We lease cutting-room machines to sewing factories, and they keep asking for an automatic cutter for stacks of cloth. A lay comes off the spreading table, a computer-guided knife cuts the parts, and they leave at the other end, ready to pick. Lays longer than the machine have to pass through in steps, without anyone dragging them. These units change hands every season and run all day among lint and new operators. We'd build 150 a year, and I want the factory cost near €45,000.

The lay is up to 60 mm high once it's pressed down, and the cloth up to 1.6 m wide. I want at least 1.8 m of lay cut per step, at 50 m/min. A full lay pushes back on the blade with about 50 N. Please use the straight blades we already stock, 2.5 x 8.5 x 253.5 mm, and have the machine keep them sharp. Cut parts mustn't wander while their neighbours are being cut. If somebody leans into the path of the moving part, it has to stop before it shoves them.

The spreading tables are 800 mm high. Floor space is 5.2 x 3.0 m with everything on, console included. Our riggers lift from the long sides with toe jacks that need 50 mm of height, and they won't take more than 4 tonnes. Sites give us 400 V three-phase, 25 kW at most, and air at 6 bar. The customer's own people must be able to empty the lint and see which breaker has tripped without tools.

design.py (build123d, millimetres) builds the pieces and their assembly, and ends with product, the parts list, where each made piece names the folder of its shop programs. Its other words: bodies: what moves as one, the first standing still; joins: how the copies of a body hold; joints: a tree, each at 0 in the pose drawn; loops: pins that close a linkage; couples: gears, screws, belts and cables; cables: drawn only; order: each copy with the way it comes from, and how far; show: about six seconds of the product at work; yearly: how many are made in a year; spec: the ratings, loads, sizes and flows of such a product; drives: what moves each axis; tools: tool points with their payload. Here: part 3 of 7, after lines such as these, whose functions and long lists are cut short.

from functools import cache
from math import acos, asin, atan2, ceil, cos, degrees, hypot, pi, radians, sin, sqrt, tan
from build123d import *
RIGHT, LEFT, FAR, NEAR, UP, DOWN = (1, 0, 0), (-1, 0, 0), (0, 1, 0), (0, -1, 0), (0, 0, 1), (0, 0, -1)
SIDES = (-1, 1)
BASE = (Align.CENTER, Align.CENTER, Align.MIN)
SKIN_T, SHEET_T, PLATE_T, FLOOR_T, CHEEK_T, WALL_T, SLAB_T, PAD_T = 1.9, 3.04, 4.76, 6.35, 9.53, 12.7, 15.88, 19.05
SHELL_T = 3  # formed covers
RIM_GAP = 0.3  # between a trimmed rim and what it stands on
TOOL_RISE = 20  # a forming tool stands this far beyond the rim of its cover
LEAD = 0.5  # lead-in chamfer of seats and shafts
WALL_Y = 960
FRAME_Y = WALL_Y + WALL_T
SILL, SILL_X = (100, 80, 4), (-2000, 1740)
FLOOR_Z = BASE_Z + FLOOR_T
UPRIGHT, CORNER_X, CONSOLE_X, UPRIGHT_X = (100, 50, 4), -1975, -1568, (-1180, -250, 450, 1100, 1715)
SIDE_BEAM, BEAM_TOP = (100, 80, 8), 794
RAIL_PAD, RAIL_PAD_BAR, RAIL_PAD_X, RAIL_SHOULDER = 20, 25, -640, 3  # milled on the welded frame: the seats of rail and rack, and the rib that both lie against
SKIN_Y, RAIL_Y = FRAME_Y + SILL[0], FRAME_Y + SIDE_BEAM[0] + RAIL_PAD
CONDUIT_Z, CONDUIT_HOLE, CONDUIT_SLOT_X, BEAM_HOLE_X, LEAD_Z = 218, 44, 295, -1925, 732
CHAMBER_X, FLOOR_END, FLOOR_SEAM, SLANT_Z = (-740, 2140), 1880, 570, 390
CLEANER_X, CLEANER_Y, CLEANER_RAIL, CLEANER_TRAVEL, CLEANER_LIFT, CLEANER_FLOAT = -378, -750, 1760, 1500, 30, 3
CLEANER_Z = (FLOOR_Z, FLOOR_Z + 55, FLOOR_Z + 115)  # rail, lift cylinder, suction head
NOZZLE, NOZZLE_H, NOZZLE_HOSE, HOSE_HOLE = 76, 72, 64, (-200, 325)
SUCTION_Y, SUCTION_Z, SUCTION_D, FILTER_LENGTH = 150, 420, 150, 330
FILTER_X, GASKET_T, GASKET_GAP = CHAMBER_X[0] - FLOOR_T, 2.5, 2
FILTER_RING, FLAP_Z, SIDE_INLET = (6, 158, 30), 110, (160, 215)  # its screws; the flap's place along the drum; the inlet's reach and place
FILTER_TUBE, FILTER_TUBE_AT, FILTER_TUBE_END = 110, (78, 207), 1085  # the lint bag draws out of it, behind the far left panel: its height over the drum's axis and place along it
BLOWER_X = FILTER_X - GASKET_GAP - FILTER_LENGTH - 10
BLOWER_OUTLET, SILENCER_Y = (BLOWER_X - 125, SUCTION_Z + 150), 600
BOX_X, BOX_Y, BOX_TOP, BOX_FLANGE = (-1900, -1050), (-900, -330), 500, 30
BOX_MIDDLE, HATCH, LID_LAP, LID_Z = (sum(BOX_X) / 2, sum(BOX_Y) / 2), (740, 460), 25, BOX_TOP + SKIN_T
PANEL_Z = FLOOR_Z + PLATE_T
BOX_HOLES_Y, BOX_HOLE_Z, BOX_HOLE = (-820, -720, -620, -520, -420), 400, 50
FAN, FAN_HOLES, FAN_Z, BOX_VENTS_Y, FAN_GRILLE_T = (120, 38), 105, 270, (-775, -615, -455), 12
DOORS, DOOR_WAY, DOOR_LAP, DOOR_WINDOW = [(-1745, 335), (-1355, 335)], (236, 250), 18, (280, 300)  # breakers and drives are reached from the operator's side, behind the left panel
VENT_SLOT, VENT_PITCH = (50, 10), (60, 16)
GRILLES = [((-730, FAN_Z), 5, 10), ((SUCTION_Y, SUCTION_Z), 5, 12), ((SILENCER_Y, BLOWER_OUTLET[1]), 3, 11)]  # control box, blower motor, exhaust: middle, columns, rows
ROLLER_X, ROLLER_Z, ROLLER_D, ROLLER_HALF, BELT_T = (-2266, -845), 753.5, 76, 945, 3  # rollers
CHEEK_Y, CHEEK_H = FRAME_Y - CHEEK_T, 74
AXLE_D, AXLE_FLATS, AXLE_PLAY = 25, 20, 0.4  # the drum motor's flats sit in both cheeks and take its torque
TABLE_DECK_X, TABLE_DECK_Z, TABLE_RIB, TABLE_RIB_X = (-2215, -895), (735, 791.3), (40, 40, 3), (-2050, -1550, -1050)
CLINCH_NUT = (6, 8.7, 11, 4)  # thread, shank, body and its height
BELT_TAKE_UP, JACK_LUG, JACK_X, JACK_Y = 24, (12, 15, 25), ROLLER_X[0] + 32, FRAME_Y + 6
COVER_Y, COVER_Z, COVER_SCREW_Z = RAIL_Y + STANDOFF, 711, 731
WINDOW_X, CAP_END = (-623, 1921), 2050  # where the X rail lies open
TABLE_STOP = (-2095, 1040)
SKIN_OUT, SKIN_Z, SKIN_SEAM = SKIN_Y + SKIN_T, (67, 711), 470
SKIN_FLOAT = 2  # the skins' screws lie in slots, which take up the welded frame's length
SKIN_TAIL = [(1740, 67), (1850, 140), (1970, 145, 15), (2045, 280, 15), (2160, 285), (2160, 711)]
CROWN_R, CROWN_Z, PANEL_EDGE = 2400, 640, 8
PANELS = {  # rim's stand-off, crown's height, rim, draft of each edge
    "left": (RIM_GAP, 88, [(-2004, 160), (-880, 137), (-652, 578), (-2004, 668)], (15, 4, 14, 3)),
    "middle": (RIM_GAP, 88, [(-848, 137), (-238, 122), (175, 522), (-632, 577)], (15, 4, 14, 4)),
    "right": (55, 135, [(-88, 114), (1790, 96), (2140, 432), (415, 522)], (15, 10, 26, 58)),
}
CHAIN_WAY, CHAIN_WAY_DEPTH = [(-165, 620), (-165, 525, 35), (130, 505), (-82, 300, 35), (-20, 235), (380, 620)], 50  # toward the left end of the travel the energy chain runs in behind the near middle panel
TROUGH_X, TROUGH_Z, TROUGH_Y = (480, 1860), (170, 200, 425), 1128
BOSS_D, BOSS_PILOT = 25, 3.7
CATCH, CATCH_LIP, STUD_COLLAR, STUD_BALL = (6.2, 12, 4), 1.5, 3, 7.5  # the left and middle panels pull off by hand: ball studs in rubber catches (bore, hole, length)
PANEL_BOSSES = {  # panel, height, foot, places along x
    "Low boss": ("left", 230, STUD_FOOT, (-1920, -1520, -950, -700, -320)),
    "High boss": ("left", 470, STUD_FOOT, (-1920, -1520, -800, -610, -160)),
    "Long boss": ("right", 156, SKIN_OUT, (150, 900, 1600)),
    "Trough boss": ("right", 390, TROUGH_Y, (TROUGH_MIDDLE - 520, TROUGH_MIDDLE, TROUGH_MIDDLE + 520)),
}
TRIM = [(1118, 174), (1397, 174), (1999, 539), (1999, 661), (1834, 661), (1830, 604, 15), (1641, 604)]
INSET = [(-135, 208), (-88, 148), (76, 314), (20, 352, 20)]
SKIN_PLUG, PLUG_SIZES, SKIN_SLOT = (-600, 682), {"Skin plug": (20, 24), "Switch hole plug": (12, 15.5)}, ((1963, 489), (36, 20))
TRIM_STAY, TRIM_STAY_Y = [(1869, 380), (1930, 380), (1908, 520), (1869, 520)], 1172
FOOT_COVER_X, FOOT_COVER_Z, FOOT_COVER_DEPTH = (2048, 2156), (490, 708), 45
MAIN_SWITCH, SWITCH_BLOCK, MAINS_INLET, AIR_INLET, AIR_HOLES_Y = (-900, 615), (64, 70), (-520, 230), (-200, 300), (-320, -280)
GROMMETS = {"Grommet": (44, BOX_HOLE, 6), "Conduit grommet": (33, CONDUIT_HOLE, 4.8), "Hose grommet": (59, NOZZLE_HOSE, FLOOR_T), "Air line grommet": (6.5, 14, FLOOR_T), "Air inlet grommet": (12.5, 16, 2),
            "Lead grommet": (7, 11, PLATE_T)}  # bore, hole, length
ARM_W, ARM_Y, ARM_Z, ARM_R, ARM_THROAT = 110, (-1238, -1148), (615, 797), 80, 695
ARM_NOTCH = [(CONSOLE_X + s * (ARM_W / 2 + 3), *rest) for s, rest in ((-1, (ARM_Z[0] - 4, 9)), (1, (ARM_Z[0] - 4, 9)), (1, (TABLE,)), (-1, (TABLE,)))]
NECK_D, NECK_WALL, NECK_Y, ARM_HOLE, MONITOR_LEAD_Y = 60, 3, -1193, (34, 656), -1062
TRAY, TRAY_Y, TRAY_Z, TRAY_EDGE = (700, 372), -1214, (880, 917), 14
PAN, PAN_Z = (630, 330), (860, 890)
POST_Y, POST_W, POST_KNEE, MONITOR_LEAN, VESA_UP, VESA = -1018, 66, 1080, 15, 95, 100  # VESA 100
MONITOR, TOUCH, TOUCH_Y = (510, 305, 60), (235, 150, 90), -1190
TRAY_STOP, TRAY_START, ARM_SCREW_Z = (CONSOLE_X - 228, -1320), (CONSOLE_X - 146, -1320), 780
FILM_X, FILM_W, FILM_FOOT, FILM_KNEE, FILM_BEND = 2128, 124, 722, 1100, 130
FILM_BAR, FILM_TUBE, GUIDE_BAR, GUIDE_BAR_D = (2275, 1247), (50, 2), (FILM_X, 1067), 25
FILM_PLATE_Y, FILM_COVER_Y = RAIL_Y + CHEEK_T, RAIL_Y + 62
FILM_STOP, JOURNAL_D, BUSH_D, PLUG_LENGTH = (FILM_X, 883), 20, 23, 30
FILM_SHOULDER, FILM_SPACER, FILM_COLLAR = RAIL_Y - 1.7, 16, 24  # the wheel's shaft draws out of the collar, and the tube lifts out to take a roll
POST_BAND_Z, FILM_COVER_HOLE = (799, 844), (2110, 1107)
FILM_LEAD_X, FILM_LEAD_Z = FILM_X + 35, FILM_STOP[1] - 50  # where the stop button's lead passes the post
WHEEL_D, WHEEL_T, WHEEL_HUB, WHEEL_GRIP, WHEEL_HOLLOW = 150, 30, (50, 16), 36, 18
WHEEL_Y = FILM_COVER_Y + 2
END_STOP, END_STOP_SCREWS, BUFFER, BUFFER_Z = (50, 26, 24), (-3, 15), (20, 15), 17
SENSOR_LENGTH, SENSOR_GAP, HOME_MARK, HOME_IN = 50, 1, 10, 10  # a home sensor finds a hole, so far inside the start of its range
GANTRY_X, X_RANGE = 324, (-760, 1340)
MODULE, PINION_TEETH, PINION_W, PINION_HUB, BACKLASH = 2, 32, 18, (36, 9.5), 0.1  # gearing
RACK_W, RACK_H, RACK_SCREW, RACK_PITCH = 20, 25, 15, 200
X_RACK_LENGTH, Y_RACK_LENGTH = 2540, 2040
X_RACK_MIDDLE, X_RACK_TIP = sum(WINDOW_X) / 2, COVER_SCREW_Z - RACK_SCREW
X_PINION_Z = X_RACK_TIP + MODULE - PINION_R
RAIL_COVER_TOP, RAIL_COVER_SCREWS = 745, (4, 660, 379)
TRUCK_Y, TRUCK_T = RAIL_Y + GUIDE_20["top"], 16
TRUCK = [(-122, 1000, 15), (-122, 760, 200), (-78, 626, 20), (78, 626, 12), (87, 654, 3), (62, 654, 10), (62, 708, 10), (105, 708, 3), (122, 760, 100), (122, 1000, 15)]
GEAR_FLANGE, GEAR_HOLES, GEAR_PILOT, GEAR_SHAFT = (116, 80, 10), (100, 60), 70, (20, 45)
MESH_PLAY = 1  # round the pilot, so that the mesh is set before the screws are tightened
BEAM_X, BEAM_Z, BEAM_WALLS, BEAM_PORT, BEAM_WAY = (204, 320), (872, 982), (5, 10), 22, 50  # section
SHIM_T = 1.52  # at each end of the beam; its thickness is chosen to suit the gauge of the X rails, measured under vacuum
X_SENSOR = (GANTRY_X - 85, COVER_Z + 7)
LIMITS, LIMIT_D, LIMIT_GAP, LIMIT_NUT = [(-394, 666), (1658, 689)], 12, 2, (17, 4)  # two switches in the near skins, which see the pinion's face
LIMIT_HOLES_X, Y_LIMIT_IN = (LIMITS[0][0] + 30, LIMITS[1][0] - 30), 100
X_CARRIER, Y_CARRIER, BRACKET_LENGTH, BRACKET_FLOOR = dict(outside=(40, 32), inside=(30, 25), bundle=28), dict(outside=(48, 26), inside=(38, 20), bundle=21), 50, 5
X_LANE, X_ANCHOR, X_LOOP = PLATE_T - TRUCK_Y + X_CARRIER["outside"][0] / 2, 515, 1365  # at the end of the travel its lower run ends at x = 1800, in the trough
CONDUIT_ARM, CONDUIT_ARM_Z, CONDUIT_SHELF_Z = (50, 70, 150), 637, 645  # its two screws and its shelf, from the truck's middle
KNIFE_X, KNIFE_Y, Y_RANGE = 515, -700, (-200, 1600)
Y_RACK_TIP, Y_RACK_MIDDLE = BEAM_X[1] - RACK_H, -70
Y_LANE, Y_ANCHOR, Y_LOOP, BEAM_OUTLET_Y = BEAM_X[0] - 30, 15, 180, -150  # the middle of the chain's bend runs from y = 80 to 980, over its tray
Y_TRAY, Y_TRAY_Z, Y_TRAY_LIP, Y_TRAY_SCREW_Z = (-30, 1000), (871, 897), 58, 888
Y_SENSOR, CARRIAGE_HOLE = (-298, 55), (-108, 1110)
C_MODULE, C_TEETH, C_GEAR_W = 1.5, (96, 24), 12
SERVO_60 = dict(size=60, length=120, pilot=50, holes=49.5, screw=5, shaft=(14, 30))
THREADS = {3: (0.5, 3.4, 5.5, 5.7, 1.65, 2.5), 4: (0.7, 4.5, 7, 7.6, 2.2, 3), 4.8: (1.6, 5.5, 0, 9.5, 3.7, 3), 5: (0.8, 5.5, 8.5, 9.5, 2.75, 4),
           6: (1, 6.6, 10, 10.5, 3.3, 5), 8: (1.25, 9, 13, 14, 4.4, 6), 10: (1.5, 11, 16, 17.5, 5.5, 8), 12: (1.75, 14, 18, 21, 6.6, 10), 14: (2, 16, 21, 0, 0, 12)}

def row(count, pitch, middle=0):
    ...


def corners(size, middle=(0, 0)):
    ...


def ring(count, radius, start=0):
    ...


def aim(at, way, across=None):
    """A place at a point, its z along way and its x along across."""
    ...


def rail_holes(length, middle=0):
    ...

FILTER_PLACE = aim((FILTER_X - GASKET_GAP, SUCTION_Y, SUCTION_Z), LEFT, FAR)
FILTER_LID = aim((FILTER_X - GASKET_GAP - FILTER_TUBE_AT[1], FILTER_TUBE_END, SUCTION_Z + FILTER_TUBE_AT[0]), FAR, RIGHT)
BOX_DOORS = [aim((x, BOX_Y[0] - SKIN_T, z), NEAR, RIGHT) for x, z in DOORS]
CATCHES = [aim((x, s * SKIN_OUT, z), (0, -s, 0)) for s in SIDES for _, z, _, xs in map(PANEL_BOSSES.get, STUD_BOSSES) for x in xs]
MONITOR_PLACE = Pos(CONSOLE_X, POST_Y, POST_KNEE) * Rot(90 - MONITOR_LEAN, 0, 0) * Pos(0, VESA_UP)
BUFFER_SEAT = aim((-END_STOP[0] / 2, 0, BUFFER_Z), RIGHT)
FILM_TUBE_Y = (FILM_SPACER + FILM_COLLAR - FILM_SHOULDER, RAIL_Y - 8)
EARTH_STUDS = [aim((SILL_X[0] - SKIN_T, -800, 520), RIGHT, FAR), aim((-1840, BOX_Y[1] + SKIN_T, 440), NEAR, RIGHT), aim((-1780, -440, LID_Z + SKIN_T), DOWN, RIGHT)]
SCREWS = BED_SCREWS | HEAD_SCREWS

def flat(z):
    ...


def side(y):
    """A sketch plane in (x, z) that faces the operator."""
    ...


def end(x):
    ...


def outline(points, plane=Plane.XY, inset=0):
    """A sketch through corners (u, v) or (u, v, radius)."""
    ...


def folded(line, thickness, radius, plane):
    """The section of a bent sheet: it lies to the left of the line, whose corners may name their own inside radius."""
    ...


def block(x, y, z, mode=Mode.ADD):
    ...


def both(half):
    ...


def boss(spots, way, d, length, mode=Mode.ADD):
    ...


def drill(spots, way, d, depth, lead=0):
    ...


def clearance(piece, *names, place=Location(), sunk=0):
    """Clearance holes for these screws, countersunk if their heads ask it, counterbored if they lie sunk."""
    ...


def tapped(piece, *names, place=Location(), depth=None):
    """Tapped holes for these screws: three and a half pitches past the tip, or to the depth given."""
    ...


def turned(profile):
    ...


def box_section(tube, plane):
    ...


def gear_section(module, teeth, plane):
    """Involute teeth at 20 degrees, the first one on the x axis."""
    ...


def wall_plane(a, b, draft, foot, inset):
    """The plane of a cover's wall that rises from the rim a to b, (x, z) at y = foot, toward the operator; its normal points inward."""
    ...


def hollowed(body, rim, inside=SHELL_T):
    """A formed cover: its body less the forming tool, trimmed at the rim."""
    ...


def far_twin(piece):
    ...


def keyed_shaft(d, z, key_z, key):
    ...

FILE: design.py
def make_cleaner_rail():
    with BuildPart() as rail:
        block(both(20), both(CLEANER_RAIL / 2 + 22), (0, 6))
        block(both(20), both(CLEANER_RAIL / 2), (0, 40))
        for s in SIDES:
            block((s * 16, s * 20), both(CLEANER_RAIL / 2 - 59.9), (24, 32), Mode.SUBTRACT)
        with BuildSketch():
            with Locations(*[(0, spot.Y) for spot, _ in SCREWS["Cleaner rail screw"].seats]):
                SlotCenterToCenter(CLEANER_FLOAT, THREADS[6][1], rotation=90)
        extrude(amount=6, mode=Mode.SUBTRACT)
    return rail.part


def make_cleaner_carriage():
    with BuildPart() as carriage:
        block(both(27), both(70), (24.05, 55))
        block(both(20.05), both(70), (31.95, 40.05), Mode.SUBTRACT)
        block(both(16.05), both(70), (24, 32), Mode.SUBTRACT)
        tapped(carriage, "Cleaner lift screw", place=Pos(CLEANER_X, CLEANER_Y, FLOOR_Z))
    return carriage.part


def make_cleaner_lift():
    with BuildPart() as body:
        block(both(20), both(60), (0, 8))
        block(both(20), both(44), (0, 50))
        drill([(0, y, 50) for y in row(3, 30)], DOWN, 10.1, 46)
        clearance(body, "Cleaner lift screw", place=Pos(CLEANER_X, CLEANER_Y, CLEANER_Z[1]))
    return body.part


def make_cleaner_table():
    with BuildPart() as table:
        block(both(20), both(42), (50, 60))
        boss([(0, y, 50) for y in row(3, 30)], DOWN, 10, 45)
        tapped(table, "Nozzle screw", place=Pos(CLEANER_X, CLEANER_Y, CLEANER_Z[1]), depth=9)
    return table.part


def make_nozzle():
    place = Pos(CLEANER_X, CLEANER_Y, CLEANER_Z[2])
    with BuildPart() as nozzle:
        with BuildSketch():
            RectangleRounded(NOZZLE + 6, NOZZLE + 6, 6)
        extrude(amount=NOZZLE_H)
        block((0, NOZZLE / 2 + 14), both(33), (NOZZLE_H - 26, NOZZLE_H))
        boss([(0, 0, 38)], FAR, NOZZLE_HOSE, NOZZLE / 2 + 30)
        with BuildSketch(flat(5)):
            RectangleRounded(NOZZLE, NOZZLE, 3)
        extrude(amount=NOZZLE_H, mode=Mode.SUBTRACT)
        drill([(0, 0, 38)], FAR, NOZZLE_HOSE - 6, NOZZLE)
        clearance(nozzle, "Nozzle screw", place=place)
        tapped(nozzle, "Pin comb screw", place=place, depth=14)
    return nozzle.part


def make_pin_comb():
    pins = [(y + dy, NOZZLE_H + dz) for y in row(10, 7.5) for dy, dz in ((2, 0), (1, 20), (-1, 20), (-2, 0))[::-1]]
    with BuildPart() as comb:
        extrude(outline([(-38, NOZZLE_H - 26), (-38, NOZZLE_H), *pins, (38, NOZZLE_H), (38, NOZZLE_H - 26)], end(NOZZLE / 2 + 14)), SKIN_T)
        clearance(comb, "Pin comb screw", place=Pos(CLEANER_X, CLEANER_Y, CLEANER_Z[2]))
    return comb.part


# ======== Vacuum plant and control box ========

def make_filter():  # with its flap shut, all of the suction goes to the cleaner's hose
    (reach, along), mouth = SIDE_INLET, (FILTER_TUBE_END - SUCTION_Y, -FILTER_TUBE_AT[0], FILTER_TUBE_AT[1])
    with BuildPart() as drum:
        boss([(-reach, SUCTION_Z - HOSE_HOLE[1], along)], RIGHT, NOZZLE_HOSE, reach - 55)
        block((-190, -130), both(30), row(2, 60, FLAP_Z))
        boss([mouth], LEFT, FILTER_TUBE, mouth[0])
        drill([(0, 0, 10)], UP, 276, 255)
        turned([(100, 0), (170, 0), (170, 6), (140, 6), (140, 270), (SUCTION_D / 2 + 10, 280), (SUCTION_D / 2, 280), (SUCTION_D / 2, FILTER_LENGTH), (SUCTION_D / 2 - 3, FILTER_LENGTH),
                (SUCTION_D / 2 - 3, 275), (136, 266), (136, 10), (100, 10)])
        drill([(-reach, SUCTION_Z - HOSE_HOLE[1], along)], RIGHT, NOZZLE_HOSE - 5, reach - 40)
        drill([mouth], LEFT, FILTER_TUBE - 4, mouth[0])
        clearance(drum, "Filter screw", place=FILTER_PLACE)
    return drum.part


def make_filter_lid():  # the vacuum draws it tight
    with BuildPart() as lid:
        turned([(FILTER_TUBE / 2, -8), (FILTER_TUBE / 2 + 6, -8), (FILTER_TUBE / 2 + 6, 6, 2), (0, 6), (0, 0), (FILTER_TUBE / 2, 0)])
        block(both(40), both(6), (0, 26))
    return lid.part


def make_filter_gasket():
    with BuildPart() as gasket:
        add(make_sleeve(SUCTION_D + 50, 340, GASKET_T))
        drill([(*at, 0) for at in ring(*FILTER_RING)], UP, THREADS[6][1], GASKET_T)
    return gasket.part


def make_blower():
    outlet, ground = (BLOWER_OUTLET[0] - BLOWER_X, BLOWER_OUTLET[1] - SUCTION_Z), FLOOR_Z + PAD_T - SUCTION_Z
    with BuildPart() as blower:
        boss([(0, 0, 0)], LEFT, SUCTION_D, 50)
        boss([(-50, 0, 0)], LEFT, 500, 150)
        boss([(outlet[0], 0, outlet[1])], FAR, 130, SILENCER_Y - SUCTION_Y - 100)
        with BuildSketch(end(-200)):
            Circle(135)
            with PolarLocations(140, 20):
                Rectangle(30, 5)
        extrude(amount=-400)
        boss([(-600, 0, 0)], LEFT, 310, 120)
        block((-440, -300), both(70), (120, 215))
        block((-590, -370), both(110), (ground, -90))
        block((-635, -325), both(225), (ground, ground + 12))
        drill([(0, 0, 0)], LEFT, SUCTION_D - 6, 150)
        drill([(outlet[0], 0, outlet[1])], FAR, 124, SILENCER_Y)
        clearance(blower, "Blower screw", place=Pos(BLOWER_X, SUCTION_Y, SUCTION_Z))
    return blower.part


def make_silencer():
    place = Pos(BLOWER_OUTLET[0] - 230, SILENCER_Y, FLOOR_Z)
    with BuildPart() as box:
        with BuildSketch(end(-350)):
            with Locations((0, 260)):
                RectangleRounded(260, 520, 30)
        extrude(amount=700)
        block(both(380), both(40), (0, 6))
        drill([(230, -130, BLOWER_OUTLET[1] - FLOOR_Z)], FAR, 130, 160)
        tail = (SILL_X[0] + 5 - place.position.X, 0, BLOWER_OUTLET[1] - FLOOR_Z)  # the hot exhaust is led to its grille
        boss([tail], RIGHT, 166, -350 - tail[0])
        drill([tail], RIGHT, 160, 310 - tail[0])
        clearance(box, "Silencer screw", place=place)
    return box.part


def make_mounting_plate():
    with BuildPart() as plate:
        block((BOX_X[0] + 6, BOX_X[1] - 6), (BOX_Y[0] + 8, BOX_Y[1] - 8), (FLOOR_Z, PANEL_Z))
        clearance(plate, "Mounting plate screw")
        tapped(plate, "Device screw", depth=PLATE_T)
    return plate.part


def make_control_box():
    with BuildPart() as box:
        extrude(folded([(BOX_Y[0] - BOX_FLANGE, FLOOR_Z), (BOX_Y[0], FLOOR_Z), (BOX_Y[0], BOX_TOP), (BOX_Y[1], BOX_TOP), (BOX_Y[1], FLOOR_Z), (BOX_Y[1] + BOX_FLANGE, FLOOR_Z)],
                       SKIN_T, 2, end(BOX_X[0])), BOX_X[1] - BOX_X[0])
        with BuildSketch(flat(BOX_TOP)):
            with Locations(BOX_MIDDLE):
                RectangleRounded(*HATCH, 10)
        extrude(amount=SKIN_T, mode=Mode.SUBTRACT)
        with BuildSketch(*[Plane(door) for door in BOX_DOORS]):
            RectangleRounded(*DOOR_WAY, 10)
        extrude(amount=-SKIN_T, mode=Mode.SUBTRACT)
        clearance(box, "Control box screw")
        tapped(box, "Box lid screw", "Box door screw", depth=SKIN_T)
        earth_hole(EARTH_STUDS[1])
    return box.part


def make_box_lid():
    with BuildPart() as lid:
        with BuildSketch(flat(LID_Z)):
            with Locations(BOX_MIDDLE):
                RectangleRounded(HATCH[0] + 2 * LID_LAP, HATCH[1] + 2 * LID_LAP, 10)
        extrude(amount=SKIN_T)
        clearance(lid, "Box lid screw")
        earth_hole(EARTH_STUDS[2])
    return lid.part


def make_box_door():  # clear, so that breakers and the drives' displays are seen with it shut
    with BuildPart() as door:
        with BuildSketch():
            RectangleRounded(DOOR_WAY[0] + 2 * DOOR_LAP, DOOR_WAY[1] + 2 * DOOR_LAP, 10)
        extrude(amount=PLATE_T)
        clearance(door, "Box door screw", place=BOX_DOORS[0])
    return door.part


def earth_hole(place):
    drill([place.position], place.z_axis.direction, 5, SKIN_T)  # takes a self-clinching stud M5


def make_control_box_end():
    with BuildPart() as plate:
        with BuildSketch(end(0)):
            add(outline([(BOX_Y[0], FLOOR_Z), (BOX_Y[1], FLOOR_Z), (BOX_Y[1], BOX_TOP, 2), (BOX_Y[0], BOX_TOP, 2)]))
            with Locations(*[(y, BOX_HOLE_Z) for y in BOX_HOLES_Y]):
                Circle(BOX_HOLE / 2, mode=Mode.SUBTRACT)
            with Locations(*[(y, FAN_Z) for y in BOX_VENTS_Y]):
                Circle(FAN[0] / 2 - 2, mode=Mode.SUBTRACT)
        extrude(amount=SKIN_T)
        clearance(plate, "Fan screw", place=Pos(BOX_X[0], 0))
    return plate.part


def make_fan():
    size, depth = FAN
    with BuildPart() as fan:
        with BuildSketch():
            RectangleRounded(size, size, 6)
            Circle(size / 2 - 2, mode=Mode.SUBTRACT)
            Circle(size / 5)
            with PolarLocations(size / 3, 7):
                Rectangle(size / 3 - 3, 4)
        extrude(amount=depth)
        drill([(*at, 0) for at in corners((FAN_HOLES,) * 2)], UP, 4, depth)
    return fan.part


def make_fan_grille():  # the mat behind the louvres is left out
    with BuildPart() as grille:
        with BuildSketch():
            RectangleRounded(FAN[0], FAN[0], 6)
            with GridLocations(10, 1, 9, 1):
                Rectangle(8, FAN[0] - 12, mode=Mode.SUBTRACT)
        extrude(amount=FAN_GRILLE_T)
        drill([(*at, 0) for at in corners((FAN_HOLES,) * 2)], UP, THREADS[4][1], FAN_GRILLE_T)
    return grille.part


def make_device(size, hole=4.5):
    """An electrical or pneumatic unit on two ears, with its row of terminals."""
    length, width, height = size
    with BuildPart() as unit:
        block(both(length / 2), both(width / 2), (0, height - 10))
        block(both(length / 2 - 12), both(width / 4), (0, height))
        block(both(length / 2 + 12), both(min(width / 2, 20)), (0, 2))
        drill([(x, 0, 0) for x in row(2, length + 12)], UP, hole, 2)
    return unit.part


def make_end_panel():
    with BuildPart() as panel:
        with BuildSketch(end(SILL_X[0])):
            add(outline([(-SKIN_OUT, SKIN_Z[0]), (SKIN_OUT, SKIN_Z[0]), (SKIN_OUT, SKIN_Z[1] - 4), (-SKIN_OUT, SKIN_Z[1] - 4)]))
            for at, columns, rows in GRILLES:
                with Locations(at), GridLocations(*VENT_PITCH, columns, rows):
                    SlotOverall(*VENT_SLOT, mode=Mode.SUBTRACT)
            for at, d in ((MAIN_SWITCH, 22.3), (MAINS_INLET, 32.3), (AIR_INLET, GROMMETS["Air inlet grommet"][1])):
                with Locations(at):
                    Circle(d / 2, mode=Mode.SUBTRACT)
        extrude(amount=-SKIN_T)
        clearance(panel, "End panel screw")
        earth_hole(EARTH_STUDS[0])
    return panel.part


# ======== Unloading table ========

def axle_end(play=0):
    with BuildSketch() as section:
        Circle((AXLE_D + play) / 2)
        Rectangle(2 * AXLE_D, AXLE_FLATS + play, mode=Mode.INTERSECT)
    return section.sketch


def make_table_cheek():
    with BuildPart() as cheek:
        with BuildSketch(side(-CHEEK_Y)):
            with Locations((sum(ROLLER_X) / 2, ROLLER_Z)):
                SlotCenterToCenter(ROLLER_X[1] - ROLLER_X[0], CHEEK_H)
            with Locations((ROLLER_X[0], ROLLER_Z)):
                SlotCenterToCenter(BELT_TAKE_UP, THREADS[8][1], mode=Mode.SUBTRACT)
            with Locations((ROLLER_X[1], ROLLER_Z)):
                add(axle_end(AXLE_PLAY), mode=Mode.SUBTRACT)
        extrude(amount=CHEEK_T)
        clearance(cheek, "Table deck screw")
        tapped(cheek, "Table bolt", depth=CHEEK_T)
    return cheek.part


def make_far_table_cheek():
    return far_twin(make_table_cheek())


def make_jack_lug():
    with BuildPart() as lug:
        block(row(2, JACK_LUG[0], JACK_X), (-FRAME_Y - JACK_LUG[1], -FRAME_Y), row(2, JACK_LUG[2], ROLLER_Z))
        tapped(lug, "Jack screw", depth=JACK_LUG[0])
    return lug.part


def make_table_deck():
    low, top = TABLE_DECK_Z
    with BuildPart() as deck:
        extrude(folded([(CHEEK_Y, low), (CHEEK_Y, top), (-CHEEK_Y, top), (-CHEEK_Y, low)], SHEET_T, 3, end(TABLE_DECK_X[0])), TABLE_DECK_X[1] - TABLE_DECK_X[0])
        for spot, way in SCREWS["Table deck screw"].seats:
            drill([spot + way * CHEEK_T], way, CLINCH_NUT[1], SHEET_T)
    return deck.part


def make_table_rib():
    with BuildPart() as tube:
        extrude(box_section(TABLE_RIB, Plane.XZ), ROLLER_HALF - 10, both=True)
    return tube.part


def axle_body():
    Cylinder(AXLE_D / 2, 2 * CHEEK_Y)
    boss([(0, 0, ROLLER_HALF), (0, 0, -ROLLER_HALF - 4)], UP, 34, 4)


def make_idler_axle():
    with BuildPart() as axle:
        axle_body()
        for s in SIDES:
            drill([(0, 0, s * CHEEK_Y)], (0, 0, -s), 8, 22)
    return axle.part


def make_drum_motor():
    with BuildPart() as stator:
        axle_body()
        Cylinder(34, 600)
        extrude(axle_end(), FRAME_Y - 0.5, both=True)
    return stator.part


def make_roller():
    half, radius = ROLLER_HALF - 0.1, ROLLER_D / 2
    with BuildPart() as shell:
        turned([(12.55, -half), (radius, -half), (radius, half), (12.55, half), (12.55, half - 25), (radius - 3, half - 25), (radius - 3, 25 - half), (12.55, 25 - half)])
    return shell.part


def belt(span, inner, thickness, width):
    with BuildPart() as band:
        with BuildSketch():
            with Locations((span / 2, 0)):
                SlotCenterToCenter(span, inner + 2 * thickness)
                SlotCenterToCenter(span, inner, mode=Mode.SUBTRACT)
        extrude(amount=width / 2, both=True)
    return band.part


def make_unloading_belt():
    return belt(ROLLER_X[1] - ROLLER_X[0], ROLLER_D, BELT_T, 2 * ROLLER_HALF - 10)


def cover_section(x):
    top = BEAM_TOP + SKIN_T
    return folded([(-WALL_Y, top), (-COVER_Y - SKIN_T, top), (-COVER_Y - SKIN_T, COVER_Z)], SKIN_T, 2, end(x))


def make_near_table_cover():
    nose, top = ROLLER_X[0], BEAM_TOP + SKIN_T
    radius, cheek = (top - COVER_Z) / 2, (BEAM_TOP - 2 - COVER_Z) / 2
    with BuildPart() as cover:
        extrude(cover_section(nose), WINDOW_X[0] - nose)
        with BuildSketch(side(-WALL_Y)):  # the top runs on round the nose
            with Locations((nose, top - radius)):
                Circle(radius)
                Circle(radius - SKIN_T, mode=Mode.SUBTRACT)
                Rectangle(radius, 2 * radius, align=(Align.MIN, Align.CENTER), mode=Mode.SUBTRACT)
        extrude(amount=COVER_Y - 2 - WALL_Y)
        boss([(nose, -COVER_Y, COVER_Z + cheek)], NEAR, 2 * cheek, SKIN_T)
        drill([(TABLE_STOP[0], -TABLE_STOP[1], top)], DOWN, 22.3, SKIN_T)
        clearance(cover, "Side cover screw")
    return cover.part


def make_far_table_cover():
    return far_twin(make_near_table_cover())


def make_rail_cap():
    with BuildPart() as cap:
        extrude(cover_section(WINDOW_X[1]), CAP_END - WINDOW_X[1])
        clearance(cap, "Side cover screw")
    return cap.part


def make_rail_cover():
    face, top, rack, rib = -COVER_Y - SKIN_T, RAIL_COVER_TOP, -RAIL_Y - RACK_W, -RAIL_Y - RAIL_SHOULDER - 0.5
    with BuildPart() as cover:
        extrude(outline([(face, COVER_Z), (face + 3, COVER_Z), (face + 3, COVER_SCREW_Z - 7), (rack, COVER_SCREW_Z - 7), (rack, top - 3), (rib, top - 3), (rib, top), (face, top)],
                        end(WINDOW_X[0] + 1)), WINDOW_X[1] - WINDOW_X[0] - 2)
        clearance(cover, "Rail cover screw")
        drill([(X_SENSOR[0] + X_RANGE[0] + HOME_IN, face, X_SENSOR[1])], FAR, HOME_MARK, 3)
    return cover.part


# ======== Skins and styling panels ========

def skin(points, s, *screws):
    with BuildPart() as sheet:
        extrude(outline(points, side(s * SKIN_Y)), -s * SKIN_T)
        clearance(sheet, "Panel screw", *screws)
        with BuildSketch(side(s * SKIN_Y)):
            with Locations(*[(spot.X, spot.Z) for spot, _ in SCREWS["Skin screw"].seats if spot.Y * s > 0]):
                SlotCenterToCenter(SKIN_FLOAT, THREADS[4][1])
        extrude(amount=-s * SKIN_T, mode=Mode.SUBTRACT)
    return sheet.part


LEFT_SKIN = [(SILL_X[0], SKIN_Z[0]), (SKIN_SEAM, SKIN_Z[0]), (SKIN_SEAM, SKIN_Z[1]), (SILL_X[0], SKIN_Z[1])]


def left_skin(s):
    with BuildPart() as sheet:
        add(skin(LEFT_SKIN, s))
        drill([catch.position for catch in CATCHES], (0, -s, 0), CATCH[1], SKIN_T)
    return sheet.part


def make_near_skin():
    with BuildPart() as sheet:
        add(left_skin(-1))
        with BuildSketch(side(-SKIN_Y)):
            with Locations((CONDUIT_SLOT_X, CONDUIT_Z)):
                SlotOverall(210, CONDUIT_HOLE + 4)
            with Locations(*DOORS):
                RectangleRounded(*DOOR_WINDOW, 15)
            for at, d in ((LIMITS[0], LIMIT_D + 0.2), (SKIN_PLUG, PLUG_SIZES["Skin plug"][0])):
                with Locations(at):
                    Circle(d / 2)
        extrude(amount=SKIN_T, mode=Mode.SUBTRACT)
        extrude(outline(ARM_NOTCH, side(-SKIN_Y)), SKIN_T, mode=Mode.SUBTRACT)  # it comes off past the console
    return sheet.part


def make_far_skin():
    with BuildPart() as sheet:
        add(left_skin(1))
        drill([FILTER_LID.position], NEAR, FILTER_TUBE + 18, 30)
    return sheet.part

def make_right_skin():
    with BuildPart() as sheet:
        add(skin([(SKIN_SEAM + 1, SKIN_Z[0]), *SKIN_TAIL, (SKIN_SEAM + 1, SKIN_Z[1])], -1, "Trough screw"))
        with BuildSketch(side(-SKIN_Y)):
            with Locations(SKIN_SLOT[0]):
                RectangleRounded(*SKIN_SLOT[1], 4)
            with Locations(LIMITS[1]):
                Circle(LIMIT_D / 2 + 0.1)
        extrude(amount=SKIN_T, mode=Mode.SUBTRACT)
    return sheet.part


def crown(name, inset):
    """The round face of a styling panel, as a solid along the bed."""
    with BuildPart() as drum:
        with BuildSketch(end(SILL_X[0] - 100)):
            with Locations((CROWN_R - SKIN_OUT - PANELS[name][1], CROWN_Z)):
                Circle(CROWN_R - inset)
        extrude(amount=CHAMBER_X[1] - SILL_X[0] + 300)
    return drum.part


@cache
def panel_body(name, inset):
    rise, _, rim, drafts = PANELS[name]
    foot = -SKIN_OUT - rise
    with BuildPart() as body:
        add(crown(name, PANEL_EDGE))
        split(bisect_by=side(foot + 2 * TOOL_RISE))
        for a, b, draft in zip(rim, rim[1:] + rim[:1], drafts):
            split(bisect_by=wall_plane(a, b, draft, foot, PANEL_EDGE))
        offset(amount=PANEL_EDGE - inset, kind=Kind.ARC)
        split(bisect_by=side(foot + TOOL_RISE))
    return body.part


def panel(name):  # formed in ABS, as a crowned sheet can't be folded on all four edges
    with BuildPart() as shell:
        hollowed(lambda inset: panel_body(name, inset), side(-SKIN_OUT - PANELS[name][0]))
    return shell.part


def make_near_left_panel():
    with BuildPart() as shell:
        add(panel("left"))
        extrude(outline(ARM_NOTCH, side(-SKIN_OUT)), PANELS["left"][1], mode=Mode.SUBTRACT)
    return shell.part


def make_near_middle_panel():
    with BuildPart() as shell:
        add(panel("middle"))
        extrude(outline(CHAIN_WAY, side(-SKIN_OUT)), CHAIN_WAY_DEPTH, mode=Mode.SUBTRACT)
    return shell.part


def make_near_right_panel():
    return panel("right")


def make_far_left_panel():
    return far_twin(panel("left"))


def make_far_middle_panel():
    return far_twin(panel("middle"))


def make_far_right_panel():
    return far_twin(panel("right"))


def boss_end(name):
    """Length and slant of a boss that meets the inside of a panel."""
    which, z, foot, _ = PANEL_BOSSES[name]
    slant = asin((CROWN_Z - z) / (CROWN_R - SHELL_T))
    return SKIN_OUT + PANELS[which][1] - CROWN_R + (CROWN_R - SHELL_T) * cos(slant) - foot - 0.04, degrees(slant)


def make_boss(length, slant=0, d=BOSS_D):
    with BuildPart() as post:
        Cylinder(d / 2, length + d, align=BASE)
        split(bisect_by=Plane((0, 0, length), z_dir=(sin(radians(slant)), 0, -cos(radians(slant)))))
        drill([(0, 0, 0)], UP, BOSS_PILOT, 22)
    return post.part


def make_trough():
    low, floor, top = TROUGH_Z
    with BuildPart() as trough:
        extrude(folded([(-SKIN_OUT, low), (-SKIN_OUT, floor), (SKIN_T - TROUGH_Y, floor), (SKIN_T - TROUGH_Y, top)], SKIN_T, 2, end(TROUGH_X[0])), TROUGH_X[1] - TROUGH_X[0])
        tapped(trough, "Trough screw", "X bracket screw", depth=SKIN_T)
        drill([(x, SKIN_T - TROUGH_Y, PANEL_BOSSES["Trough boss"][1]) for x in PANEL_BOSSES["Trough boss"][3]], NEAR, 5.5, SKIN_T)
    return trough.part


def make_near_trim():
    with BuildPart() as plug:
        extrude(outline(TRIM, side(-SKIN_OUT)), 200)
        add(crown("right", -0.05), mode=Mode.INTERSECT)
    with BuildPart() as trim:
        thicken(plug.faces().filter_by(GeomType.CYLINDER).sort_by(SortBy.AREA)[-1], SKIN_T)
    return trim.part


def make_far_trim():
    return far_twin(make_near_trim())


def make_near_trim_stay():  # stands on the panel's top, and backs the trim where it rises clear of it
    rise, _, rim, drafts = PANELS["right"]
    with BuildPart() as stay:
        extrude(outline(TRIM_STAY, side(-TRIM_STAY_Y)), 60)
        add(crown("right", 0.05), mode=Mode.INTERSECT)
        split(bisect_by=wall_plane(rim[2], rim[3], drafts[2], -SKIN_OUT - rise, -0.1), keep=Keep.BOTTOM)
    return stay.part


def make_far_trim_stay():
    return far_twin(make_near_trim_stay())


def make_inset():
    with BuildPart() as plate:
        extrude(outline(INSET, Plane.XZ), SHELL_T / 2, both=True)
    return plate.part


def make_post_foot_cover():
    (left, right), face = FOOT_COVER_X, -SKIN_OUT - FOOT_COVER_DEPTH
    with BuildPart() as cover:
        extrude(folded([(left, -SKIN_OUT), (left, face), (right, face), (right, -SKIN_OUT)], SKIN_T, 2, flat(FOOT_COVER_Z[0])), FOOT_COVER_Z[1] - FOOT_COVER_Z[0])
    return cover.part


# ======== Console ========

def make_arm_wrap():
    with BuildPart() as wrap:
        extrude(folded([(ARM_Y[1], ARM_Z[1]), (ARM_Y[0], ARM_Z[1]), (ARM_Y[0], ARM_Z[0], ARM_R - PLATE_T), (-SKIN_Y, ARM_Z[0])], PLATE_T, 5, Plane.YZ), ARM_W / 2, both=True)
        drill([(0, NECK_Y, ARM_Z[1])], DOWN, 40, PLATE_T)
        tapped(wrap, "Arm screw", place=Pos(CONSOLE_X, 0), depth=PLATE_T)
    return wrap.part


def make_arm_cheek():
    low, top, front = ARM_Z[0] + PLATE_T, ARM_Z[1] - PLATE_T, ARM_Y[0] + PLATE_T
    with BuildPart() as cheek:
        extrude(outline([(ARM_Y[1], top), (front, top, 5), (front, low, ARM_R - PLATE_T), (-SKIN_Y, low), (-SKIN_Y, ARM_THROAT), (ARM_Y[1], ARM_THROAT, 20)], Plane.YZ), PLATE_T / 2, both=True)
    return cheek.part


def make_arm_flange():
    with BuildPart() as flange:
        block(both(ARM_W / 2 - PLATE_T), (-SKIN_Y - WALL_T, -SKIN_Y), (ARM_Z[0] + PLATE_T, ARM_THROAT))
        tapped(flange, "Console bolt", place=Pos(CONSOLE_X, 0), depth=WALL_T)
        drill([(ARM_HOLE[0], -SKIN_Y, ARM_HOLE[1])], NEAR, 18, WALL_T)
    return flange.part


def make_neck():
    return make_sleeve(NECK_D - 2 * NECK_WALL, NECK_D, PAN_Z[0] - ARM_Z[1])


def make_tray_pan():
    front, back = row(2, PAN[1], TRAY_Y)
    with BuildPart() as pan:
        extrude(folded([(front, PAN_Z[1]), (front, PAN_Z[0]), (back, PAN_Z[0]), (back, PAN_Z[1])], PLATE_T, 5, end(CONSOLE_X)), PAN[0] / 2, both=True)
        drill([(CONSOLE_X, NECK_Y, PAN_Z[0])], UP, CONDUIT_HOLE, PLATE_T)
        clearance(pan, "Tray screw")
    return pan.part


def make_monitor_post():
    reach = VESA_UP + VESA / 2 + 12
    tip = (POST_Y + reach * sin(radians(MONITOR_LEAN)), POST_KNEE + reach * cos(radians(MONITOR_LEAN)))
    with BuildPart() as post:
        extrude(folded([tip, (POST_Y, POST_KNEE), (POST_Y, PAN_Z[0]), (NECK_Y + 55, PAN_Z[0])], CHEEK_T, 12, end(CONSOLE_X)), POST_W / 2, both=True)
        with BuildSketch(Plane(MONITOR_PLACE)):
            RectangleRounded(VESA + 24, VESA + 24, 8)
        extrude(amount=-CHEEK_T)
        clearance(post, "Monitor screw")
    return post.part


@cache
def tray_body(inset):
    grow = TOOL_RISE * tan(radians(5)) - inset
    with BuildPart() as body:
        with BuildSketch(flat(TRAY_Z[0] - TOOL_RISE)):
            with Locations((CONSOLE_X, TRAY_Y)):
                RectangleRounded(TRAY[0] + 2 * grow, TRAY[1] + 2 * grow, 50 + grow)
        extrude(amount=TRAY_Z[1] - TRAY_Z[0] + TOOL_RISE - inset, taper=5)
        fillet(body.faces().sort_by(Axis.Z)[-1].edges(), TRAY_EDGE - inset)
    return body.part


def make_tray():
    with BuildPart() as tray:
        hollowed(tray_body, flat(TRAY_Z[0]))
        drill([(*TRAY_STOP, TRAY_Z[1])], DOWN, 22.5, SHELL_T)
        drill([(*TRAY_START, TRAY_Z[1])], DOWN, 16.5, SHELL_T)
        drill([(CONSOLE_X, y, TRAY_Z[1]) for y in (TOUCH_Y, MONITOR_LEAD_Y)], DOWN, 15, SHELL_T)
        clearance(tray, "Touch panel screw")
    return tray.part


def make_monitor():
    width, height, depth = MONITOR
    with BuildPart() as case:
        with BuildSketch():
            RectangleRounded(240, 200, 30)
        extrude(amount=depth - 22)
        with BuildSketch(flat(depth - 22)):
            RectangleRounded(width, height, 5)
        extrude(amount=22)
        block(both(width / 2 - 5), (24 - height / 2, height / 2 - 4), (depth - 2, depth), Mode.SUBTRACT)
        tapped(case, "Monitor screw", place=MONITOR_PLACE)
    return case.part


def make_monitor_screen():
    width, height, depth = MONITOR
    with BuildPart() as glass:
        block(both(width / 2 - 5), (24 - height / 2, height / 2 - 4), (depth - 2, depth))
    return glass.part


def touch_face():
    return Plane((0, -10, TOUCH[2] / 2 + 5), RIGHT, (0, 10 - TOUCH[2], TOUCH[1] - 20))


def make_touch_panel():
    width, depth, height = TOUCH
    with BuildPart() as case:
        extrude(outline([(-depth / 2, 0), (depth / 2, 0), (depth / 2, height, 4), (depth / 2 - 20, height), (-depth / 2, 10)], Plane.YZ), width / 2, both=True)
        with BuildSketch(touch_face()):
            Rectangle(width - 16, 136)
        extrude(amount=-2, mode=Mode.SUBTRACT)
        tapped(case, "Touch panel screw", place=Pos(CONSOLE_X, TOUCH_Y, TRAY_Z[1]))
    return case.part


def make_touch_screen():
    with BuildPart() as glass:
        with BuildSketch(touch_face()):
            Rectangle(TOUCH[0] - 16, 136)
        extrude(amount=-2)
    return glass.part


def make_keyboard():
    with BuildPart() as keyboard:
        with BuildSketch():
            RectangleRounded(280, 100, 6)
        extrude(amount=4)
        with BuildSketch(flat(4)):
            with GridLocations(19, 18, 14, 5):
                Rectangle(16, 15)
        extrude(amount=2)
    return keyboard.part


# ======== Film holder ========

def film_outline(half, plane):
    with BuildSketch() as sketch:
        with BuildLine():
            FilletPolyline((FILM_X, FILM_FOOT - 60), (FILM_X, FILM_KNEE), FILM_BAR, radius=FILM_BEND)
            offset(amount=half)
        make_face()
    return plane * sketch.sketch


def make_film_post():
    with BuildPart() as post:
        extrude(film_outline(FILM_W / 2 - 7, side(-RAIL_Y)), CHEEK_T)
        split(bisect_by=flat(FILM_FOOT + 15))
        fillet(post.edges().filter_by(Axis.Y).group_by(Axis.Z)[0], 12)
        drill([(FILM_BAR[0], -RAIL_Y, FILM_BAR[1])], NEAR, BUSH_D, CHEEK_T)
        drill([(FILM_LEAD_X, -RAIL_Y, FILM_LEAD_Z)], NEAR, GROMMETS["Lead grommet"][1], CHEEK_T)
        clearance(post, "Film post screw", "Guide bar screw", "Film cover screw")
    return post.part


def make_post_band():  # doubles the post where it leaves the frame
    with BuildPart() as band:
        block(row(2, FILM_W - 14, FILM_X), (-RAIL_Y, PLATE_T - RAIL_Y), POST_BAND_Z)
        drill([(FILM_LEAD_X, -RAIL_Y, FILM_LEAD_Z)], FAR, GROMMETS["Lead grommet"][1], PLATE_T)
    return band.part


@cache
def film_cover_body(inset):
    foot = TOOL_RISE - RAIL_Y
    with BuildPart() as body:
        extrude(film_outline(FILM_W / 2 + TOOL_RISE * tan(radians(3)) - inset, side(foot)), FILM_COVER_Y + foot - inset, taper=3)
        split(bisect_by=wall_plane((0, FILM_FOOT), (1, FILM_FOOT), 35, -RAIL_Y, inset))
        face, slope = body.faces().sort_by(Axis.Y)[0], body.faces().filter_by(GeomType.PLANE).sort_by(Axis.Z)[0]
        fillet([edge for edge in face.edges() + slope.edges() if edge.center().Y < foot - 1], 13 - inset)
    return body.part


def make_far_film_cover():
    with BuildPart() as cover:
        hollowed(film_cover_body, side(-RAIL_Y - RIM_GAP))
    return far_twin(cover.part)


def make_near_film_cover():
    with BuildPart() as cover:
        hollowed(film_cover_body, side(-RAIL_Y - RIM_GAP))
        drill([(FILM_BAR[0], -FILM_COVER_Y, FILM_BAR[1])], FAR, JOURNAL_D + 4, SHELL_T)
        drill([(FILM_STOP[0], -FILM_COVER_Y, FILM_STOP[1])], FAR, 22.5, SHELL_T)
        drill([(FILM_COVER_HOLE[0], -FILM_COVER_Y, FILM_COVER_HOLE[1])], FAR, 8, SHELL_T)
    return cover.part


def make_stop_plate():
    with BuildPart() as plate:
        with BuildSketch():
            RectangleRounded(84, 80, 5)
            Circle(22.3 / 2, mode=Mode.SUBTRACT)
        extrude(amount=SKIN_T)
    return plate.part


def make_film_tube():
    return make_sleeve(FILM_TUBE[0] - 2 * FILM_TUBE[1], FILM_TUBE[0], FILM_TUBE_Y[1] - FILM_TUBE_Y[0])


PLUG_R, PLUG_RIM, PLUG_TIP = FILM_TUBE[0] / 2 - FILM_TUBE[1] - 0.1, FILM_SHOULDER - FILM_TUBE_Y[1], FILM_PLATE_Y + 2 - FILM_TUBE_Y[1]
PLUG_SEAT = [(PLUG_R, -PLUG_LENGTH, 1), (PLUG_R, 0), (FILM_TUBE[0] / 2, 0)]
NEAR_PLUG = [(JOURNAL_D / 2 + 0.05, -PLUG_LENGTH), *PLUG_SEAT, (FILM_TUBE[0] / 2, FILM_COLLAR, LEAD), (JOURNAL_D / 2 + 0.05, FILM_COLLAR, 1)]
FAR_PLUG = [(0, -PLUG_LENGTH), *PLUG_SEAT, (FILM_TUBE[0] / 2, PLUG_RIM, LEAD), (JOURNAL_D / 2 - 0.02, PLUG_RIM), (JOURNAL_D / 2 - 0.02, PLUG_TIP, 1), (0, PLUG_TIP)]
FILM_SHAFT_LENGTH = WHEEL_Y + 25 + FILM_TUBE_Y[0] + 20
FILM_SHAFT = [(0, 0), (JOURNAL_D / 2 - 0.02, 0, 1), (JOURNAL_D / 2 - 0.02, FILM_SHAFT_LENGTH, 1), (0, FILM_SHAFT_LENGTH)]


def make_turned(profile):
    with BuildPart() as piece:
        turned(profile)
    return piece.part


def make_near_plug():
    with BuildPart() as plug:
        turned(NEAR_PLUG)
        drill([(FILM_TUBE[0] / 2, 0, FILM_COLLAR / 2)], LEFT, 6, FILM_TUBE[0] / 2)  # M6
    return plug.part


def make_film_shaft():
    return make_turned(FILM_SHAFT)


def make_far_plug():
    return make_turned(FAR_PLUG)


def make_guide_bar():
    with BuildPart() as bar:
        boss([(GUIDE_BAR[0], -RAIL_Y, GUIDE_BAR[1])], FAR, GUIDE_BAR_D, 2 * RAIL_Y)
        tapped(bar, "Guide bar screw")
    return bar.part


WHEEL_PLACE = aim((FILM_BAR[0], -WHEEL_Y, FILM_BAR[1]), NEAR, UP)
WHEEL_TOP = WHEEL_HUB[1] + WHEEL_T
HAND_WHEEL = [(JOURNAL_D / 2, 0, LEAD), (WHEEL_HUB[0] / 2, 0, 1), (WHEEL_HUB[0] / 2, WHEEL_HUB[1]), (WHEEL_D / 2, WHEEL_HUB[1], 3), (WHEEL_D / 2, WHEEL_TOP, 5),
              (0, WHEEL_TOP), (0, 26), (JOURNAL_D / 2, 26)]


def make_hand_wheel():
    with BuildPart() as wheel:
        turned(HAND_WHEEL)
        with BuildSketch(flat(WHEEL_TOP)) as hollows:
            Circle(WHEEL_D / 2 - 15)
            Rectangle(WHEEL_D, WHEEL_GRIP, mode=Mode.SUBTRACT)
            fillet(hollows.vertices(), 8)
        extrude(amount=-WHEEL_HOLLOW, mode=Mode.SUBTRACT)
        drill([(WHEEL_HUB[0] / 2, 0, WHEEL_HUB[1] / 2)], LEFT, 6, WHEEL_HUB[0] / 2)  # M6
    return wheel.part


# ======== Guides, racks and gantry ========

def rail_section(guide, play):
    w, h = guide["width"] / 2 + play, guide["height"]
    half = [(w, -play), (w, 0.45 * h), (0.73 * w, 0.58 * h), (0.73 * w, 0.68 * h), (w, 0.8 * h), (w, h + play)]
    return outline(half + [(-y, z) for y, z in half[::-1]], Plane.YZ)


def make_rail(guide, length):
    with BuildPart() as rail:
        extrude(rail_section(guide, 0), length / 2, both=True)
        with Locations(*[(x, 0, guide["height"]) for x in rail_holes(length)]):
            CounterBoreHole(guide["thread"] * 0.58, guide["thread"] * 0.95, guide["height"] - guide["seat"])
    return rail.part


def make_guide_block(guide):
    with BuildPart() as carriage:
        block(both(guide["length"] * 0.33), both(guide["block"] / 2), (4.6, guide["top"]))
        block(both(guide["length"] / 2), both(guide["block"] / 2 - 0.7), (4.6, guide["top"] - 1.2))
        extrude(rail_section(guide, 0.05), guide["length"], both=True, mode=Mode.SUBTRACT)
        drill([(*at, guide["top"]) for at in corners(guide["holes"])], DOWN, guide["thread"], 7.5)
    return carriage.part


def make_end_stop():
    with BuildPart() as stop:
        block(both(END_STOP[0] / 2), both(END_STOP[1] / 2), (0, END_STOP[2]))
        with Locations(*[(x, 0, END_STOP[2]) for x in END_STOP_SCREWS]):
            CounterBoreHole(3.3, 5.75, END_STOP[2] - 14)
        drill([BUFFER_SEAT.position], RIGHT, 6, 13.5)  # M6
    return stop.part


def rack_gaps(length):
    return row(2 * int(length / (2 * pi * MODULE)) - 1, pi * MODULE)


def rack(length, place, *screws):
    mouth, floor = [pi * MODULE / 4 + rise * MODULE * tan(radians(20)) for rise in (1, -1.25)]
    teeth = [(x + dx, z) for x in rack_gaps(length) for dx, z in ((-mouth, 0), (-floor, 2.25 * MODULE), (floor, 2.25 * MODULE), (mouth, 0))]
    with BuildPart() as bar:
        extrude(outline([(-length / 2, RACK_H), (-length / 2, 0), *teeth, (length / 2, 0), (length / 2, RACK_H)], Plane.XZ), -RACK_W)
        clearance(bar, screws[0], place=place)
        tapped(bar, *screws[1:], place=place)
    return bar.part


X_RACKS = [Pos(X_RACK_MIDDLE, s * RAIL_Y, X_RACK_TIP) * Rot(0, 0, 90 - 90 * s) for s in SIDES]
Y_RACK = aim((Y_RACK_TIP, Y_RACK_MIDDLE, BEAM_Z[1]), RIGHT, FAR)


def make_x_rack():
    return rack(X_RACK_LENGTH, X_RACKS[0], "X rack screw", "Rail cover screw")


def make_y_rack():
    return rack(Y_RACK_LENGTH, Y_RACK, "Y rack screw")


def pinion_profile(module, teeth, width, hub, bore):
    tip = module * (teeth / 2 + 1)
    return [(bore / 2, -hub[1], LEAD), (hub[0] / 2, -hub[1], LEAD), (hub[0] / 2, 0), (tip, 0), (tip, width), (bore / 2, width, LEAD)]


PINION, PINION_KEY = (MODULE, PINION_TEETH, PINION_W, PINION_HUB, GEAR_SHAFT[0]), (6, 2.8)  # DIN 6885
C_PINION_SIZE, C_PINION_KEY = (C_MODULE, C_TEETH[1], C_GEAR_W, (28, 9), SERVO_60["shaft"][0]), (5, 2.3)


def pinion(size, key, grub):
    module, teeth, width, hub, bore = size
    with BuildPart() as gear:
        extrude(gear_section(module, teeth, Plane.XY), width)
        boss([(0, 0, 0)], DOWN, hub[0], hub[1])
        add(make_turned(pinion_profile(module, teeth + 1, *size[2:])), mode=Mode.INTERSECT)
        block((0, bore / 2 + key[1]), both(key[0] / 2), (-hub[1], width), Mode.SUBTRACT)
        drill([(hub[0] / 2, 0, -hub[1] / 2)], LEFT, grub, hub[0] / 2)
    return gear.part


def make_pinion():
    return pinion(PINION, PINION_KEY, 5)


def motor_body(size, plane, length):
    """A servo motor's square case with its corners drawn in, and the encoder's cap."""
    a, b = size / 2, size * 0.28
    quarter = [(a, -b), (a, b), (b + 1, b + 1)]
    extrude(outline([tuple(Vector(point).rotate(Axis.Z, 90 * k))[:2] for k in range(4) for point in quarter], plane), length - 25)
    with Locations(plane.location * Pos(0, 0, length - 25)):
        Cylinder(size * 0.42, 25, align=BASE)


def geared_servo(upright):
    with BuildPart() as case:
        with BuildSketch():
            RectangleRounded(*GEAR_FLANGE[:2], 6)
        extrude(amount=-GEAR_FLANGE[2])
        Cylinder(GEAR_PILOT / 2 - 0.02, 4, align=BASE)
        boss([(0, 0, 0)], DOWN, 78, 45 if upright else 70)
        if upright:
            block(both(40), (-40, 70), (-115, -35))
            motor_body(80, Plane((0, 70, -75), RIGHT, FAR), 160)
        else:
            block(both(40), both(40), (-95, -70))
            motor_body(80, Plane((0, 0, -95), RIGHT, DOWN), 160)
        drill([(0, 0, 4)], DOWN, GEAR_SHAFT[0] + 0.06, 34)
        drill([(*at, 0) for at in corners(GEAR_HOLES)], DOWN, 6.6, GEAR_FLANGE[2])
    return case.part


def make_x_motor():
    return geared_servo(True)


def make_y_motor():
    return geared_servo(False)


def make_gear_shaft():
    return keyed_shaft(GEAR_SHAFT[0], (-29.95, GEAR_SHAFT[1]), (GEAR_SHAFT[1] - 28, GEAR_SHAFT[1] - 1), (6, 2.5))


def make_near_truck():
    place = Pos(GANTRY_X, 0)
    with BuildPart() as truck:
        extrude(outline(TRUCK, side(-TRUCK_Y)), TRUCK_T)
        drill([(0, -TRUCK_Y - TRUCK_T, X_PINION_Z)], FAR, GEAR_PILOT + MESH_PLAY, TRUCK_T, LEAD)
        drill([(sum(BEAM_X) / 2 - GANTRY_X, -TRUCK_Y - TRUCK_T, sum(BEAM_Z) / 2)], FAR, BEAM_WAY, TRUCK_T)  # cables into the beam
        drill([(X_SENSOR[0] - GANTRY_X, -TRUCK_Y - TRUCK_T, X_SENSOR[1])], FAR, 8, TRUCK_T)  # M8 x 1
        clearance(truck, "X block screw", place=place, sunk=5.5)
        clearance(truck, "Beam screw", "End cover screw", place=place)
        tapped(truck, "X motor screw", "Conduit arm screw", "Earth screw", place=place, depth=TRUCK_T)
    return truck.part


def make_far_truck():
    return far_twin(make_near_truck())


def make_conduit_arm():
    (start, stop), low, z = row(2, BRACKET_LENGTH, GANTRY_X + CONDUIT_ARM[2]), CONDUIT_SHELF_Z - 25, CONDUIT_ARM_Z
    root, knee = GANTRY_X + CONDUIT_ARM[0] - 10, GANTRY_X + CONDUIT_ARM[1] + 12
    with BuildPart() as arm:
        extrude(folded([(X_LANE + 18, CONDUIT_SHELF_Z), (-TRUCK_Y, CONDUIT_SHELF_Z), (-TRUCK_Y, low)], PLATE_T, 5, end(start)), stop - start)
        extrude(outline([(root, z - 10, 5), (knee, z - 10), (start, low), (start, low + 12), (knee, z + 10), (root, z + 10, 5)], side(PLATE_T - TRUCK_Y)), PLATE_T)
        clearance(arm, "Conduit arm screw")
        tapped(arm, "X bracket screw", depth=PLATE_T)
    return arm.part


def make_beam():
    (back, front), (low, top), (thin, thick), port = BEAM_X, BEAM_Z, BEAM_WALLS, BEAM_PORT
    hollow = [(back + port, low + thin), (front - port, low + thin), (front - port, low + port), (front - thick, low + port), (front - thick, top - port), (front - port, top - port),
              (front - port, top - thin), (back + port, top - thin), (back + port, top - port), (back + thin, top - port), (back + thin, low + port), (back + port, low + port)]
    with BuildPart() as beam:
        with BuildSketch(Plane.XZ):
            add(outline([(back, low, 4), (front, low, 2), (front, top, 2), (back, top, 4)]))
            add(outline([(*point, 2) for point in hollow]), mode=Mode.SUBTRACT)
        extrude(amount=TRUCK_Y - SHIM_T, both=True)
        tapped(beam, "Y rail screw", "Y stop screw", "Y rack screw", "Beam screw", "Carrier tray screw")
        marks = (Y_RANGE[0] + HOME_IN, Y_RANGE[0] + Y_LIMIT_IN, Y_RANGE[1] - Y_LIMIT_IN)  # home, and both limits
        drill([(KNIFE_X + Y_SENSOR[0], KNIFE_Y + Y_SENSOR[1] + y, top) for y in marks], DOWN, HOME_MARK, 6)
        drill([(back, BEAM_OUTLET_Y, (low + top) / 2)], RIGHT, BEAM_WAY, thin)  # the head's leads come out here
    return beam.part


def make_beam_shim():
    with BuildPart() as shim:
        with BuildSketch(side(SHIM_T - TRUCK_Y)):
            with Locations((sum(BEAM_X) / 2, sum(BEAM_Z) / 2)):
                RectangleRounded(BEAM_X[1] - BEAM_X[0], BEAM_Z[1] - BEAM_Z[0], 4)
                Circle(BEAM_WAY / 2 + 3, mode=Mode.SUBTRACT)
        extrude(amount=SHIM_T)
        clearance(shim, "Beam screw")
    return shim.part


def make_carrier_tray():
    (floor, top), wall, lip = Y_TRAY_Z, BEAM_X[0] - SKIN_T, BEAM_X[0] - Y_TRAY_LIP + SKIN_T
    with BuildPart() as tray:
        extrude(folded([(wall, top), (wall, floor), (lip, floor), (lip, floor + 14)], SKIN_T, 2, side(Y_TRAY[1])), Y_TRAY[1] - Y_TRAY[0])
        clearance(tray, "Carrier tray screw")
        tapped(tray, "Y bracket screw", depth=SKIN_T)
    return tray.part
